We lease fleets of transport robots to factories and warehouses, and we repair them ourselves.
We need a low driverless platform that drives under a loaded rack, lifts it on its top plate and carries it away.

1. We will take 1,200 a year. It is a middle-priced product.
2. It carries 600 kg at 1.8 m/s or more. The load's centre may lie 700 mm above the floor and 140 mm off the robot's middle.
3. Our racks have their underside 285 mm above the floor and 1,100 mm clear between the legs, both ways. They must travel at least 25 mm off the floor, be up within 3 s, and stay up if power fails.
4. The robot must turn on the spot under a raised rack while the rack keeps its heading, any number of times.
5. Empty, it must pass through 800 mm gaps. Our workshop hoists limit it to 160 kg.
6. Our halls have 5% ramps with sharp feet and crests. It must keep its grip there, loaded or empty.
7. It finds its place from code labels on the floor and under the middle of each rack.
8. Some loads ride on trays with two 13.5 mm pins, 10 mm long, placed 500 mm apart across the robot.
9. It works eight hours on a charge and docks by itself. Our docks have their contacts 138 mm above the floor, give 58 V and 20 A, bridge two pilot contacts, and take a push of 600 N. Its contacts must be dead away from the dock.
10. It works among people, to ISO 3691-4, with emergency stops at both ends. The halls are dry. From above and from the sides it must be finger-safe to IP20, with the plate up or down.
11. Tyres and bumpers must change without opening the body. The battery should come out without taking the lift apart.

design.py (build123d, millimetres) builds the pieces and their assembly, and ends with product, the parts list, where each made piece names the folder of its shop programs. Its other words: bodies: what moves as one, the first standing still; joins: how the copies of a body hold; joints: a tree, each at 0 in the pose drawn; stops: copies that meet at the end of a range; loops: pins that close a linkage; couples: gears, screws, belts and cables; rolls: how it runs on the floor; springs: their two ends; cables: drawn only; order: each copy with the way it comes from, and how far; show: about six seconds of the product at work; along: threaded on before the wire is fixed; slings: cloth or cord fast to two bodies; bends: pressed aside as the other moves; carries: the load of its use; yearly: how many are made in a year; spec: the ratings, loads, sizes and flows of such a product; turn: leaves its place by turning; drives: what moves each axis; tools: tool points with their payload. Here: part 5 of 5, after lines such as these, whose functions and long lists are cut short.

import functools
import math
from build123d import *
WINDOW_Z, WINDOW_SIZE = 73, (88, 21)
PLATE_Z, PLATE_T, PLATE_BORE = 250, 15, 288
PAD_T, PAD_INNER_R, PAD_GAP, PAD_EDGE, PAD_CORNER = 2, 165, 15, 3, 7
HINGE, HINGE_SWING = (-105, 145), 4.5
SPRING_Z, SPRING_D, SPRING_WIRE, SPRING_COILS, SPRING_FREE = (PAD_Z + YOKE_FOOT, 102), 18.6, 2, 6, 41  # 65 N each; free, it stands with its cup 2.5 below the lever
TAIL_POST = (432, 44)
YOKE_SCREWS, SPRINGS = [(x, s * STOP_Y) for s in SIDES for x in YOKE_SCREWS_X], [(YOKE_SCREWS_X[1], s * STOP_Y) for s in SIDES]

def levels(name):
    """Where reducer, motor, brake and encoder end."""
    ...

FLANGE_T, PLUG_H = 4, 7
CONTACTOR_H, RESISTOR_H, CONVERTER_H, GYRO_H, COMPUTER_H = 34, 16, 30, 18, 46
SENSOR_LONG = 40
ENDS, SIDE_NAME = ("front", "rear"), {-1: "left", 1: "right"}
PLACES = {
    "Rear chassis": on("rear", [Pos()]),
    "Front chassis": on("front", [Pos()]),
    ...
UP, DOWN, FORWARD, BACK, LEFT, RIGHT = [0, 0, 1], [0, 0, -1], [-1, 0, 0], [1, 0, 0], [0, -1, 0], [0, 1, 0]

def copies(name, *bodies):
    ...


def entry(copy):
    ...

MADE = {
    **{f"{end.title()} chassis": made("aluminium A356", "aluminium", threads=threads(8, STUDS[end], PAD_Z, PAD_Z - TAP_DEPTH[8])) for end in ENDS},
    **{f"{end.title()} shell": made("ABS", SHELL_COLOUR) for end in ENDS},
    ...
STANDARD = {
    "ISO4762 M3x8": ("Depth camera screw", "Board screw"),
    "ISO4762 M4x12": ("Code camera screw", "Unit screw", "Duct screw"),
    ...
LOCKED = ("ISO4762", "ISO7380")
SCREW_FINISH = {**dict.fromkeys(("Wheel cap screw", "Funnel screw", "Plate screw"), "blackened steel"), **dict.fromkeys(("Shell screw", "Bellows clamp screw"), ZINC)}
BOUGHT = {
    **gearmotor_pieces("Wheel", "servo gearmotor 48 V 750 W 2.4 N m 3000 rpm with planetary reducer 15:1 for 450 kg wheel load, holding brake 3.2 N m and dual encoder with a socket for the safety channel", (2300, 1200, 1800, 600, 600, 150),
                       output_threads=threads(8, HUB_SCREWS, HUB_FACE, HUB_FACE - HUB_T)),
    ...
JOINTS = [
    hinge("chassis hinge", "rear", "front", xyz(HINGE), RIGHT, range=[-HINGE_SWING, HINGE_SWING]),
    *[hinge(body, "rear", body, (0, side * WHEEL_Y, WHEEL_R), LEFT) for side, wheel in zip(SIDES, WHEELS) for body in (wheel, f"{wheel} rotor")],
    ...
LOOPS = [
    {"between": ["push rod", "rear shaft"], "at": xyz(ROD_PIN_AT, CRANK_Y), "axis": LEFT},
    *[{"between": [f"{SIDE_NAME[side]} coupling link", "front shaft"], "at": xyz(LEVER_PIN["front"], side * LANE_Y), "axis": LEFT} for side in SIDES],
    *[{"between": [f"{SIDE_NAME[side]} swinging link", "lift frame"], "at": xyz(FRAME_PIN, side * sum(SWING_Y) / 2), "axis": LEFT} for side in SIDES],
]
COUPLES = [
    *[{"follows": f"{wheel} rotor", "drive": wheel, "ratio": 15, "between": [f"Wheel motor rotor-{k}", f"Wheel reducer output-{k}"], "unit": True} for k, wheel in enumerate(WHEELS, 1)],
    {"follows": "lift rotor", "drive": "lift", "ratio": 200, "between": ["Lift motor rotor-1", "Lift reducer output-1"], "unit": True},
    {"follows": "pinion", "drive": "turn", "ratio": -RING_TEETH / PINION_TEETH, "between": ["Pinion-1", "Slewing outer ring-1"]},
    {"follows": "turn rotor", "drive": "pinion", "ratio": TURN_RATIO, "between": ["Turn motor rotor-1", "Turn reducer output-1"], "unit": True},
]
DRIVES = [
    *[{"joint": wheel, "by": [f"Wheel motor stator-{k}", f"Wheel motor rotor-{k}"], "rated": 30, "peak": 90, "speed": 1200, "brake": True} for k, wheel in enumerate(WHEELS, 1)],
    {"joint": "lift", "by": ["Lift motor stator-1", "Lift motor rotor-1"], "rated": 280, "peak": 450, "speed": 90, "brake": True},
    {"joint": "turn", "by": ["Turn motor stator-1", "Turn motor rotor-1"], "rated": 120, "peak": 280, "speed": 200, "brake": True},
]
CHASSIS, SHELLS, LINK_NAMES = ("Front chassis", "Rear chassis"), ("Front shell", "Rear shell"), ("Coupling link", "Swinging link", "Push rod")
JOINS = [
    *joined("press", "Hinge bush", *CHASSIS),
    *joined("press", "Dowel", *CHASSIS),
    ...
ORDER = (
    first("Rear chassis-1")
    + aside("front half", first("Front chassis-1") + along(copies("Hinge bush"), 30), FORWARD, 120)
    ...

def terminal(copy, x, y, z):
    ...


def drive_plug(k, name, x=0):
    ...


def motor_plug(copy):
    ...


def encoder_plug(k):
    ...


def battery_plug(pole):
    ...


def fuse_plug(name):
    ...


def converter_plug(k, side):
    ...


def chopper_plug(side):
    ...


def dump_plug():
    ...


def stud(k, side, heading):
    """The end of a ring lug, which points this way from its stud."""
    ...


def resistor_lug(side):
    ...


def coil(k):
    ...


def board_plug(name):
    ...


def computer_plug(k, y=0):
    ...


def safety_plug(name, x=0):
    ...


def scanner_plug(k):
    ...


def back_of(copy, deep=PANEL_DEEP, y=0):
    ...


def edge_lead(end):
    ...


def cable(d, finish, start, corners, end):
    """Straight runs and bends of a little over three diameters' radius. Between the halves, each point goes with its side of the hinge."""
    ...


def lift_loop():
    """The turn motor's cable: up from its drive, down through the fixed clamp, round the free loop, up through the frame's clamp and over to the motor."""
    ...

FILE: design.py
# Rails: the battery gives 48 V and up to 100 A through its own main switch and fuse, on two wires of 16 mm2, to the fuse box. The key closes that switch.
# From the fuse box 80 A go through both contactors in series, on 16 mm2, and back to four 25 A fuses, one for each servo drive (1, 2 wheels, 3 lift, 4 turn),
# on 2.5 mm2; each converter has a 5 A fuse. Every cable is sheathed and holds its return, except the single wires of 16 mm2 and those of the precharge resistor.
# Contactor 1 closes first and fills the drives' 4 mF through the 22 ohm resistor with 2.5 A; contactor 2 bridges the resistor 0.5 s later.
# They open only once the robot stands. Each coil's cable brings its mirror contact back.
# The energy of braking goes back into the battery. If that is full, cold or switched off, the chopper, on the drives' side of the contactors with a 25 A fuse
# of its own, holds the bus at 57 V: its 1.5 ohm take 2.2 kW, against 1.9 kW and 1.6 kJ from the hardest stop, and the bus feeds both converters to the ramp's end.
# Converter 1 gives 24 V and 6.25 A to the interface board, which spreads 1.8 A behind a 3 A fuse: 2 A guard the computer's plug, and 0.5 A each other plug.
# Converter 2 gives 24 V to the safety controller alone, which takes 3 A for itself, the scanner, the coils, and the drives' logic and brakes.
# Each of its outputs is limited and shuts off by itself, so no pinched lead pulls that rail down.
# Each motor has one hybrid cable from its drive, for its windings, brake and encoder; the plate's home sensor shares that of the turn motor.
# The computer runs the drives and reads the battery and the safety controller by CAN, and feeds the depth camera, the code cameras, the speaker and the antennas.
# The safety controller reads both contacts of each of the four stop buttons, the scanner, both edges, the mirror contacts, and the second channel of each
# wheel's encoder, by which it picks the scanner's field and holds the robot to 0.3 m/s under racks. It also lights the front lamps.
# Only the edge guards the rear, so the robot turns on the spot to go back, and reverses only to dock, held to 0.06 m/s: 30 ms and the ramp take 3.3 of the edge's 4.3 mm.
# Two control cables, to drives 1 and 2 and to drives 3 and 4, carry 24 V for logic and brakes, quick stop, both channels of safe torque off, and brake release.
# Any trip starts a quick stop, which the controller watches. At standstill, or at once if the ramp is missed, safe torque off closes the brakes, whatever
# voltage the motors still make. After a stop button it also drops both contactors, and stays off until the button is out and push button 1 or 2 is pressed,
# with both mirror contacts shut. While push button 3 is held with the contactors open, the wheels' brakes lift, and the robot can be pushed.
# The charging relay takes 20 A through a 25 A fuse. Its coil is switched by a signal that passes out through one pilot contact and back through the other,
# so the poles are dead unless the dock bridges the pilots, and the relay opens before the poles part.
# The computer gives that signal only where floor codes show a dock, so the pilots are dead elsewhere too.
# The service socket feeds 48 V through a diode and a 15 A fuse, to raise the frame over a dead battery.
# The harness crosses the wheel axle in two ducts or on the motors' cases, keeps 5 mm from all that moves, and bends down ahead of the hinge, which takes up 5 mm of swing.
# It is tied every 100 mm to ribs and cases by edge clips and adhesive mounts. These and the plugs on its ends aren't drawn
POWER, MOTOR, SIGNAL, SAFE = "#c8281e rubber", "#e07a14 rubber", "#3a3a3e rubber", "#d8b400 rubber"
CABLES = [
    # 48 V
    cable(8, POWER, battery_plug("plus"), [(24, 129, 159), (42, 111, 159), (78, 111, 159), (96, 111, 177), (294, 111, 177), (321, 138, 177)], fuse_plug("plus")),
    cable(8, POWER, battery_plug("minus"), [(21, 117, 159), (39, 99, 159), (81, 99, 159), (99, 99, 177), (243, 99, 177), (273, 69, 177), (321, 117, 177)], fuse_plug("minus")),
    cable(8, POWER, fuse_plug("contactors"), [(321, 93, 177), (285, 57, 177), (195, 57, 177), (114, 57, 96), (36, -21, 96), (36, -90, 96)], stud(1, -1, 180)),
    cable(8, POWER, stud(1, 1, 0), [], stud(2, -1, 180)),
    cable(8, POWER, stud(2, 1, 90), [(174, -51, 96), (249, -51, 171), (321, 21, 171), (321, 72, 171)], fuse_plug("switched")),
    cable(3, POWER, resistor_lug(1), [(126, -75, 96), (138, -63, 96), (156, -63, 96)], stud(2, -1, 90)),
    cable(3, POWER, resistor_lug(-1), [(126, -105, 96), (138, -117, 96), (174, -117, 96)], stud(2, 1, 270)),
    cable(7, POWER, fuse_plug("drive 1"), [(327, 39, 120), (327, -24, 183), (306, -45, 183), (306, -198, 183), (231, -273, 183), (180, -273, 183), (180, -300, 156)], drive_plug(1, "supply")),
    cable(7, POWER, fuse_plug("drive 2"), [(327, 39, 93), (327, 15, 117), (351, -9, 117), (351, -177, 117), (351, -207, 147), (267, -291, 147), (246, -291, 168), (207, -291, 168), (180, -264, 168)], drive_plug(2, "supply")),
    cable(7, POWER, fuse_plug("drive 3"), [(360, 21, 120), (327, 21, 153), (327, -3, 177), (300, -30, 177), (300, -126, 177), (225, -201, 177), (225, -225, 153)], drive_plug(3, "supply")),
    cable(7, POWER, fuse_plug("drive 4"), [(360, 24, 93), (360, -3, 120), (360, -168, 120), (360, -216, 168), (252, -216, 168), (225, -189, 168)], drive_plug(4, "supply")),
    cable(7, POWER, fuse_plug("chopper"), [(393, 21, 120), (360, 21, 153), (294, 87, 153), (294, 306, 153), (174, 306, 153)], chopper_plug(1)),
    cable(7, POWER, chopper_plug(-1), [(138, 306, 171), (180, 264, 171), (180, 264, 135), (150, 264, 105)], dump_plug()),
    cable(8, POWER, back_of("Charge socket-1"), [(348, 0, 138), (348, 30, 168), (348, 72, 168)], fuse_plug("charging")),
    cable(6, POWER, back_of("Service socket-1"), [(366, 168, 105), (318, 168, 105), (318, 168, 162), (348, 138, 162)], fuse_plug("service")),
    cable(5, POWER, fuse_plug("controls"), [(348, 93, 150), (306, 93, 192), (252, 39, 192), (237, 39, 177), (192, 39, 177), (129, 39, 114)], converter_plug(1, -1)),
    cable(5, POWER, fuse_plug("safety"), [(348, 117, 162), (348, 174, 162), (321, 174, 135)], converter_plug(2, -1)),
    # Motors
    cable(9, MOTOR, drive_plug(1, "motor"), [(222, -300, 180), (159, -300, 180), (90, -231, 180), (57, -231, 147), (0, -174, 147)], motor_plug("Wheel motor stator-1")),
    cable(9, MOTOR, drive_plug(2, "motor"), [(222, -264, 180), (141, -264, 180), (93, -216, 180), (60, -216, 147), (60, 189, 147), (0, 189, 147)], motor_plug("Wheel motor stator-2")),
    cable(8, MOTOR, drive_plug(3, "motor"), [(267, -225, 198), (306, -186, 198), (306, 99, 198), (249, 156, 198), (249, 192, 162)], motor_plug("Lift motor stator-1")),
    # 24 V, and the safety circuit
    cable(5, POWER, converter_plug(1, 1), [(63, 39, 114), (87, 63, 114), (102, 63, 99), (120, 63, 99), (132, 75, 99), (159, 75, 99)], board_plug("supply")),
    cable(5, POWER, converter_plug(2, 1), [(321, 240, 117), (354, 240, 150), (354, 189, 201), (354, 6, 201), (399, -39, 201)], safety_plug("supply")),
    cable(6, SAFE, board_plug("safety"), [(96, 75, 81), (168, 75, 153), (168, 48, 180), (255, 48, 180), (312, -9, 180), (333, -9, 201), (363, -39, 201)], safety_plug("board")),
    cable(6, SAFE, drive_plug(1, "control", -4), [(198, -300, 168), (198, -267, 201), (243, -222, 201), (294, -222, 201), (363, -153, 201), (363, -123, 201)], safety_plug("first drives")),
    cable(6, SAFE, drive_plug(1, "control", 4), [(204, -300, 159), (204, -315, 174), (228, -315, 198), (228, -249, 198), (198, -249, 168), (198, -264, 153)], drive_plug(2, "control", -4)),
    cable(6, SAFE, drive_plug(3, "control", -4), [(240, -225, 195), (240, -189, 195), (240, -168, 174), (240, -189, 153)], drive_plug(4, "control", -4)),
    cable(6, SAFE, drive_plug(3, "control", 4), [(249, -225, 201), (288, -264, 201), (399, -153, 201), (399, -123, 201)], safety_plug("last drives")),
    cable(4, SAFE, coil(1), [(84, -51, 81), (177, -51, 81), (267, -51, 171), (285, -33, 171), (306, -33, 192), (366, -93, 192)], safety_plug("coils", 5)),
    cable(4, SAFE, coil(2), [(165, -57, 81), (186, -57, 81), (294, -57, 189), (312, -57, 189), (330, -57, 171), (357, -57, 198), (357, -93, 198)], safety_plug("coils", -5)),
    cable(5, SAFE, encoder_plug(1), [(0, -81, 165), (93, -174, 165), (225, -174, 165), (261, -210, 165), (291, -210, 195), (318, -183, 195), (318, -123, 195)], safety_plug("encoders", -5)),
    cable(5, SAFE, encoder_plug(2), [(0, 81, 165), (219, 81, 165), (240, 81, 186), (348, -27, 186), (348, -42, 201), (348, -105, 201), (330, -123, 201)], safety_plug("encoders", 5)),
    cable(5, SAFE, back_of("Stop button-1"), [(-351, 207, 99), (-318, 240, 99), (-234, 240, 183), (-78, 240, 183), (-51, 267, 183), (189, 267, 183), (225, 231, 183), (225, 213, 201), (318, 120, 201), (318, -66, 201)], safety_plug("front stops", -5)),
    cable(5, SAFE, back_of("Stop button-2"), [(-351, -207, 99), (-315, -243, 99), (-222, -243, 192), (-45, -243, 192), (-24, -264, 192), (207, -264, 192), (240, -264, 159), (348, -156, 159), (348, -129, 186), (330, -111, 186), (330, -96, 201), (330, -66, 201)], safety_plug("front stops", 5)),
    cable(5, SAFE, back_of("Stop button-3"), [(354, -207, 99), (354, -162, 99), (372, -162, 117), (372, -162, 153), (372, -117, 198), (396, -93, 198)], safety_plug("rear stops", -5)),
    cable(5, SAFE, back_of("Stop button-4"), [(330, 192, 99), (330, 90, 201), (330, 9, 201), (405, -66, 201), (405, -93, 201)], safety_plug("rear stops", 5)),
    cable(5, SAFE, scanner_plug(1), [(-273, 12, 153), (-273, 165, 153), (-273, 189, 177), (-219, 243, 177), (-84, 243, 177), (-66, 261, 177), (15, 261, 177), (39, 261, 201), (198, 261, 201), (324, 135, 201), (324, -39, 201)], safety_plug("scanner")),
    cable(3.5, SAFE, edge_lead("front"), [(-438, 45, 33), (-438, 45, 96), (-438, 27, 114), (-276, -135, 114), (-276, -180, 159), (-276, -180, 180), (-219, -237, 180), (-60, -237, 180), (-39, -258, 180), (36, -258, 180), (69, -258, 147), (84, -243, 147), (264, -243, 147), (339, -168, 147), (339, -120, 195), (363, -96, 195), (363, -66, 195)], safety_plug("front edge")),
    cable(3.5, SAFE, edge_lead("rear"), [(447, -48, 33), (447, -48, 75), (342, 57, 75), (321, 57, 54), (234, 57, 54), (216, 75, 54), (186, 75, 84), (111, 150, 84)], board_plug("edge")),
    cable(4, SIGNAL, back_of("Push button-1"), [(-366, 168, 81), (-249, 168, 198), (-162, 255, 198), (-63, 255, 198), (-63, 279, 174), (-33, 279, 174), (-21, 267, 174), (189, 267, 174), (336, 120, 174), (336, -27, 174), (336, -51, 198), (318, -69, 198), (318, -93, 198)], safety_plug("front buttons", -5)),
    cable(4, SIGNAL, back_of("Push button-2"), [(-357, -165, 81), (-276, -246, 81), (-183, -246, 174), (-66, -246, 174), (-51, -246, 189), (-27, -270, 189), (237, -270, 189), (312, -195, 189), (312, -183, 177), (312, -129, 177), (312, -111, 195), (330, -93, 195)], safety_plug("front buttons", 5)),
    cable(4, SIGNAL, back_of("Push button-3"), [(366, -168, 81), (333, -168, 114), (333, -129, 114), (249, -45, 114), (186, -45, 114), (186, 99, 114), (135, 150, 114)], board_plug("button")),
    cable(4, SIGNAL, back_of("Key switch-1", y=-3.5), [(354, 162, 78), (294, 162, 78), (273, 162, 57), (222, 162, 57), (195, 162, 84), (183, 150, 84), (159, 150, 84)], board_plug("key")),
    cable(4, SIGNAL, battery_plug("key"), [(15, 99, 159), (30, 99, 174), (54, 123, 174), (303, 123, 174), (303, 162, 135), (354, 162, 84)], back_of("Key switch-1", y=3.5)),
    cable(4, SIGNAL, fuse_plug("relay"), [(393, 6, 93), (357, 6, 57), (219, 6, 57), (189, 6, 87), (141, 54, 87), (141, 75, 87)], board_plug("charging")),
    cable(3.5, SIGNAL, board_plug("lower sensor"), [(72, 102, 81), (48, 78, 81), (48, -111, 81), (156, -111, 81), (156, -126, 96)], back_of("Proximity sensor-1", SENSOR_LONG)),
    cable(3.5, SIGNAL, board_plug("upper sensor"), [(72, 120, 78), (87, 120, 93), (156, 51, 93), (156, -18, 162), (156, -117, 162), (156, -129, 174)], back_of("Proximity sensor-2", SENSOR_LONG)),
    # Computer and buses
    cable(5, SIGNAL, board_plug("computer"), [(123, 75, 96), (45, 153, 96), (45, 171, 96), (45, 267, 192), (-45, 267, 192), (-72, 240, 192), (-195, 240, 192), (-246, 189, 192), (-291, 189, 147), (-291, -42, 147)], computer_plug(9)),
    cable(4, SIGNAL, drive_plug(1, "bus in"), [(255, -300, 153), (213, -300, 195), (183, -270, 195), (-33, -270, 195), (-48, -270, 180), (-75, -243, 180), (-222, -243, 180), (-270, -195, 180), (-270, -150, 135), (-291, -129, 135)], computer_plug(5)),
    cable(4, SIGNAL, drive_plug(1, "bus out"), [(279, -300, 162), (255, -276, 162), (255, -264, 150)], drive_plug(2, "bus in")),
    cable(4, SIGNAL, drive_plug(2, "bus out"), [(279, -264, 159), (279, -243, 159), (297, -225, 159)], drive_plug(3, "bus in")),
    cable(4, SIGNAL, drive_plug(3, "bus out"), [(321, -225, 174), (297, -201, 174), (297, -189, 162)], drive_plug(4, "bus in")),
    cable(4, SIGNAL, battery_plug("bus"), [(-33, 87, 159), (-33, 45, 159), (-33, 30, 174), (-45, 18, 174), (-45, -168, 174), (-114, -168, 105), (-291, -168, 105), (-291, -138, 135), (-291, -63, 135)], computer_plug(8)),
    cable(4, SIGNAL, scanner_plug(0), [(-273, -12, 153), (-273, -33, 132), (-327, -87, 132), (-339, -87, 120)], computer_plug(2)),
    cable(4, SIGNAL, terminal("Code camera-1", 0, -22, 18), [(0, -72, 147), (-33, -105, 147), (-33, -168, 147), (-84, -168, 96), (-267, -168, 96), (-267, -132, 132), (-291, -108, 132)], computer_plug(6)),
    cable(4, SIGNAL, terminal("Code camera-2", 22, 0, 18), [(-39, 0, 108), (-39, -42, 150), (-39, -174, 150), (-84, -174, 105), (-306, -174, 105), (-306, -153, 126), (-306, -102, 126), (-291, -87, 126)], computer_plug(7)),
    cable(4, SIGNAL, terminal("Depth camera-1", -WINDOW_SIZE[0] / 2, 0, 8), [(-456, -63, 72), (-402, -63, 126), (-384, -63, 126), (-339, -108, 126)], computer_plug(1)),
    cable(4, SIGNAL, board_plug("display"), [(171, 102, 84), (195, 78, 84), (222, 78, 57), (288, 78, 57), (309, 57, 57), (360, 57, 108), (408, 57, 108), (408, 57, 153), (408, 93, 153)], back_of("Display-1")),
    cable(4, SIGNAL, board_plug("inertial unit"), [(171, 123, 78), (171, 90, 111), (171, -129, 111), (171, -159, 81), (159, -171, 81), (159, -258, 81), (159, -276, 99), (129, -306, 99)], terminal("Inertial unit-1", 0, 0, GYRO_H + PLUG_H)),
    cable(3.5, SIGNAL, computer_plug(0), [(-339, -129, 126), (-357, -111, 126), (-414, -111, 126)], terminal("Speaker-1", -22, 22, 24)),
    # To the shells. These lie loose, with a bight, so that they are plugged in while the shell is held above its place.
    cable(4, SIGNAL, safety_plug("front lamps", -5), [(396, -66, 195), (396, -45, 195), (312, 39, 195), (312, 147, 195), (198, 261, 195), (45, 261, 195), (33, 273, 195), (-42, 273, 195), (-57, 273, 180), (-57, 246, 153), (-75, 228, 153), (-144, 228, 84), (-156, 240, 84), (-282, 240, 84), (-309, 213, 84), (-327, 213, 66), (-327, 249, 66), (-309, 249, 84), (-309, 249, 156)], back_of("Lamp board-1", 0)),
    cable(4, SIGNAL, safety_plug("front lamps", 5), [(405, -66, 195), (354, -117, 195), (354, -159, 153), (270, -243, 153), (69, -243, 153), (54, -258, 153), (33, -258, 174), (-45, -258, 174), (-63, -240, 174), (-180, -240, 174), (-270, -240, 84), (-309, -201, 84), (-327, -201, 66), (-327, -249, 66), (-309, -249, 84), (-309, -249, 156)], back_of("Lamp board-2", 0)),
    cable(4, SIGNAL, board_plug("left lamp"), [(84, 150, 87), (45, 111, 87), (45, -210, 87), (81, -246, 87), (297, -246, 87), (318, -246, 66), (318, -291, 66), (318, -291, 144), (318, -267, 168), (318, -267, 189)], back_of("Lamp board-3", 0)),
    cable(4, SIGNAL, board_plug("right lamp"), [(96, 150, 93), (126, 150, 93), (138, 162, 93), (165, 162, 66), (264, 261, 66), (264, 294, 66), (300, 294, 66), (300, 270, 90), (300, 270, 168), (321, 270, 189)], back_of("Lamp board-4", 0)),
    cable(2.5, SIGNAL, computer_plug(3), [(-339, -63, 126), (-339, -153, 126), (-339, -153, 96), (-339, -183, 66), (-375, -183, 66), (-375, -150, 99), (-321, -150, 153)], terminal("Antenna-1", 28, 0, 5)),
    cable(2.5, SIGNAL, computer_plug(4), [(-339, -42, 123), (-339, 159, 123), (-339, 159, 93), (-339, 186, 66), (-363, 186, 66), (-363, 174, 78), (-321, 174, 120), (-321, 150, 120)], terminal("Antenna-2", 28, 0, 5)),
    # Up to the lift frame
    cable(3.5, SIGNAL, back_of("Proximity sensor-3", SENSOR_LONG), [(107, -107, 190), (204, -84, 190), (204, -84, 107)], terminal("Turn motor stator-1", 10, 36, levels("turn")[1] + 17)),
    lift_loop(),
]

BODIES = ["rear"] + [joint["moves"] for joint in JOINTS]

product = {
    "name": "Autonomous mobile platform with lift plate, 600 kg",
    "yearly": 1200,
    "pieces": {
        **{name: {"folder": name.lower().replace(" ", "_"), **piece} for name, piece in MADE.items()},
        **{name: {"bought": f"{size} with locking patch" if size.startswith(LOCKED) else size, **({"finish": SCREW_FINISH[name]} if name in SCREW_FINISH else {})} for size, names in STANDARD.items() for name in names},
        **BOUGHT,
    },
    "bodies": {body: [copy for name in PLACES for copy in copies(name, body)] for body in BODIES},
    "joins": JOINS,
    "joints": JOINTS,
    "loops": LOOPS,
    "couples": COUPLES,
    "drives": DRIVES,
    "stops": [{"joint": "chassis hinge", "at": way * HINGE_SWING, "between": [buffer, "Stop lever-1"]} for way, buffer in ((1, "Buffer-1"), (-1, "Buffer-3"))],
    "springs": [{"copy": f"Spring-{k}", "from": ["front", [*at, SPRING_Z[0]]], "to": ["rear", [*at, SPRING_Z[1]]]} for k, at in enumerate(SPRINGS, 1)],
    "slings": [["Bellows-1", end, "lift frame"] for end in ENDS],
    # The lower collar stays with the shells and their screws; the lift draws the folds out, and the hinge's swing shears them.
    "bends": [["Bellows-1", copy] for name in (*SHELLS, "Front bellows clamp", "Rear bellows clamp", "Bellows clamp screw", "Shell nut", "Shell screw", "Shell post")
              for copy in copies(name) if tuple(entry(copy)[1].position)[:2] != TAIL_POST],
    "rolls": {"along": FORWARD, "wheels": [[body, copy] for name in ("Tyre", "Caster wheel") for copy, (body, _) in zip(copies(name), PLACES[name])]},
    "tools": [{"on": "Lift plate-1", "at": [PAD_INNER_R - 10, 0, PLATE_Z + PLATE_T], "payload_kg": 600}],
    "carries": [{"on": ["Lift plate-1"], "newtons": 5900}],
    "cables": CABLES,
    "order": ORDER,
    "show": [
        {"move": {"roll": 400}, "seconds": 1.2},
        {"move": {"lift": 180, "chassis hinge": 0}, "seconds": 1.5},
        {"move": {"turn": 90}, "seconds": 1},
        {"move": {"roll": 0, "turn": 180}, "seconds": 1.5},
        {"move": {"lift": 0, "chassis hinge": 0}, "seconds": 1.3},
    ],
    "spec": {"size": [980, 686, 267], "grams": 145000, "volts": 48, "watts": 140, "run_hours": 8, "ip": 20,
             "loads": [{"on": "Charge socket-1", "newtons": 600, "way": FORWARD}]},  # the wheels' rated push against the dock
}
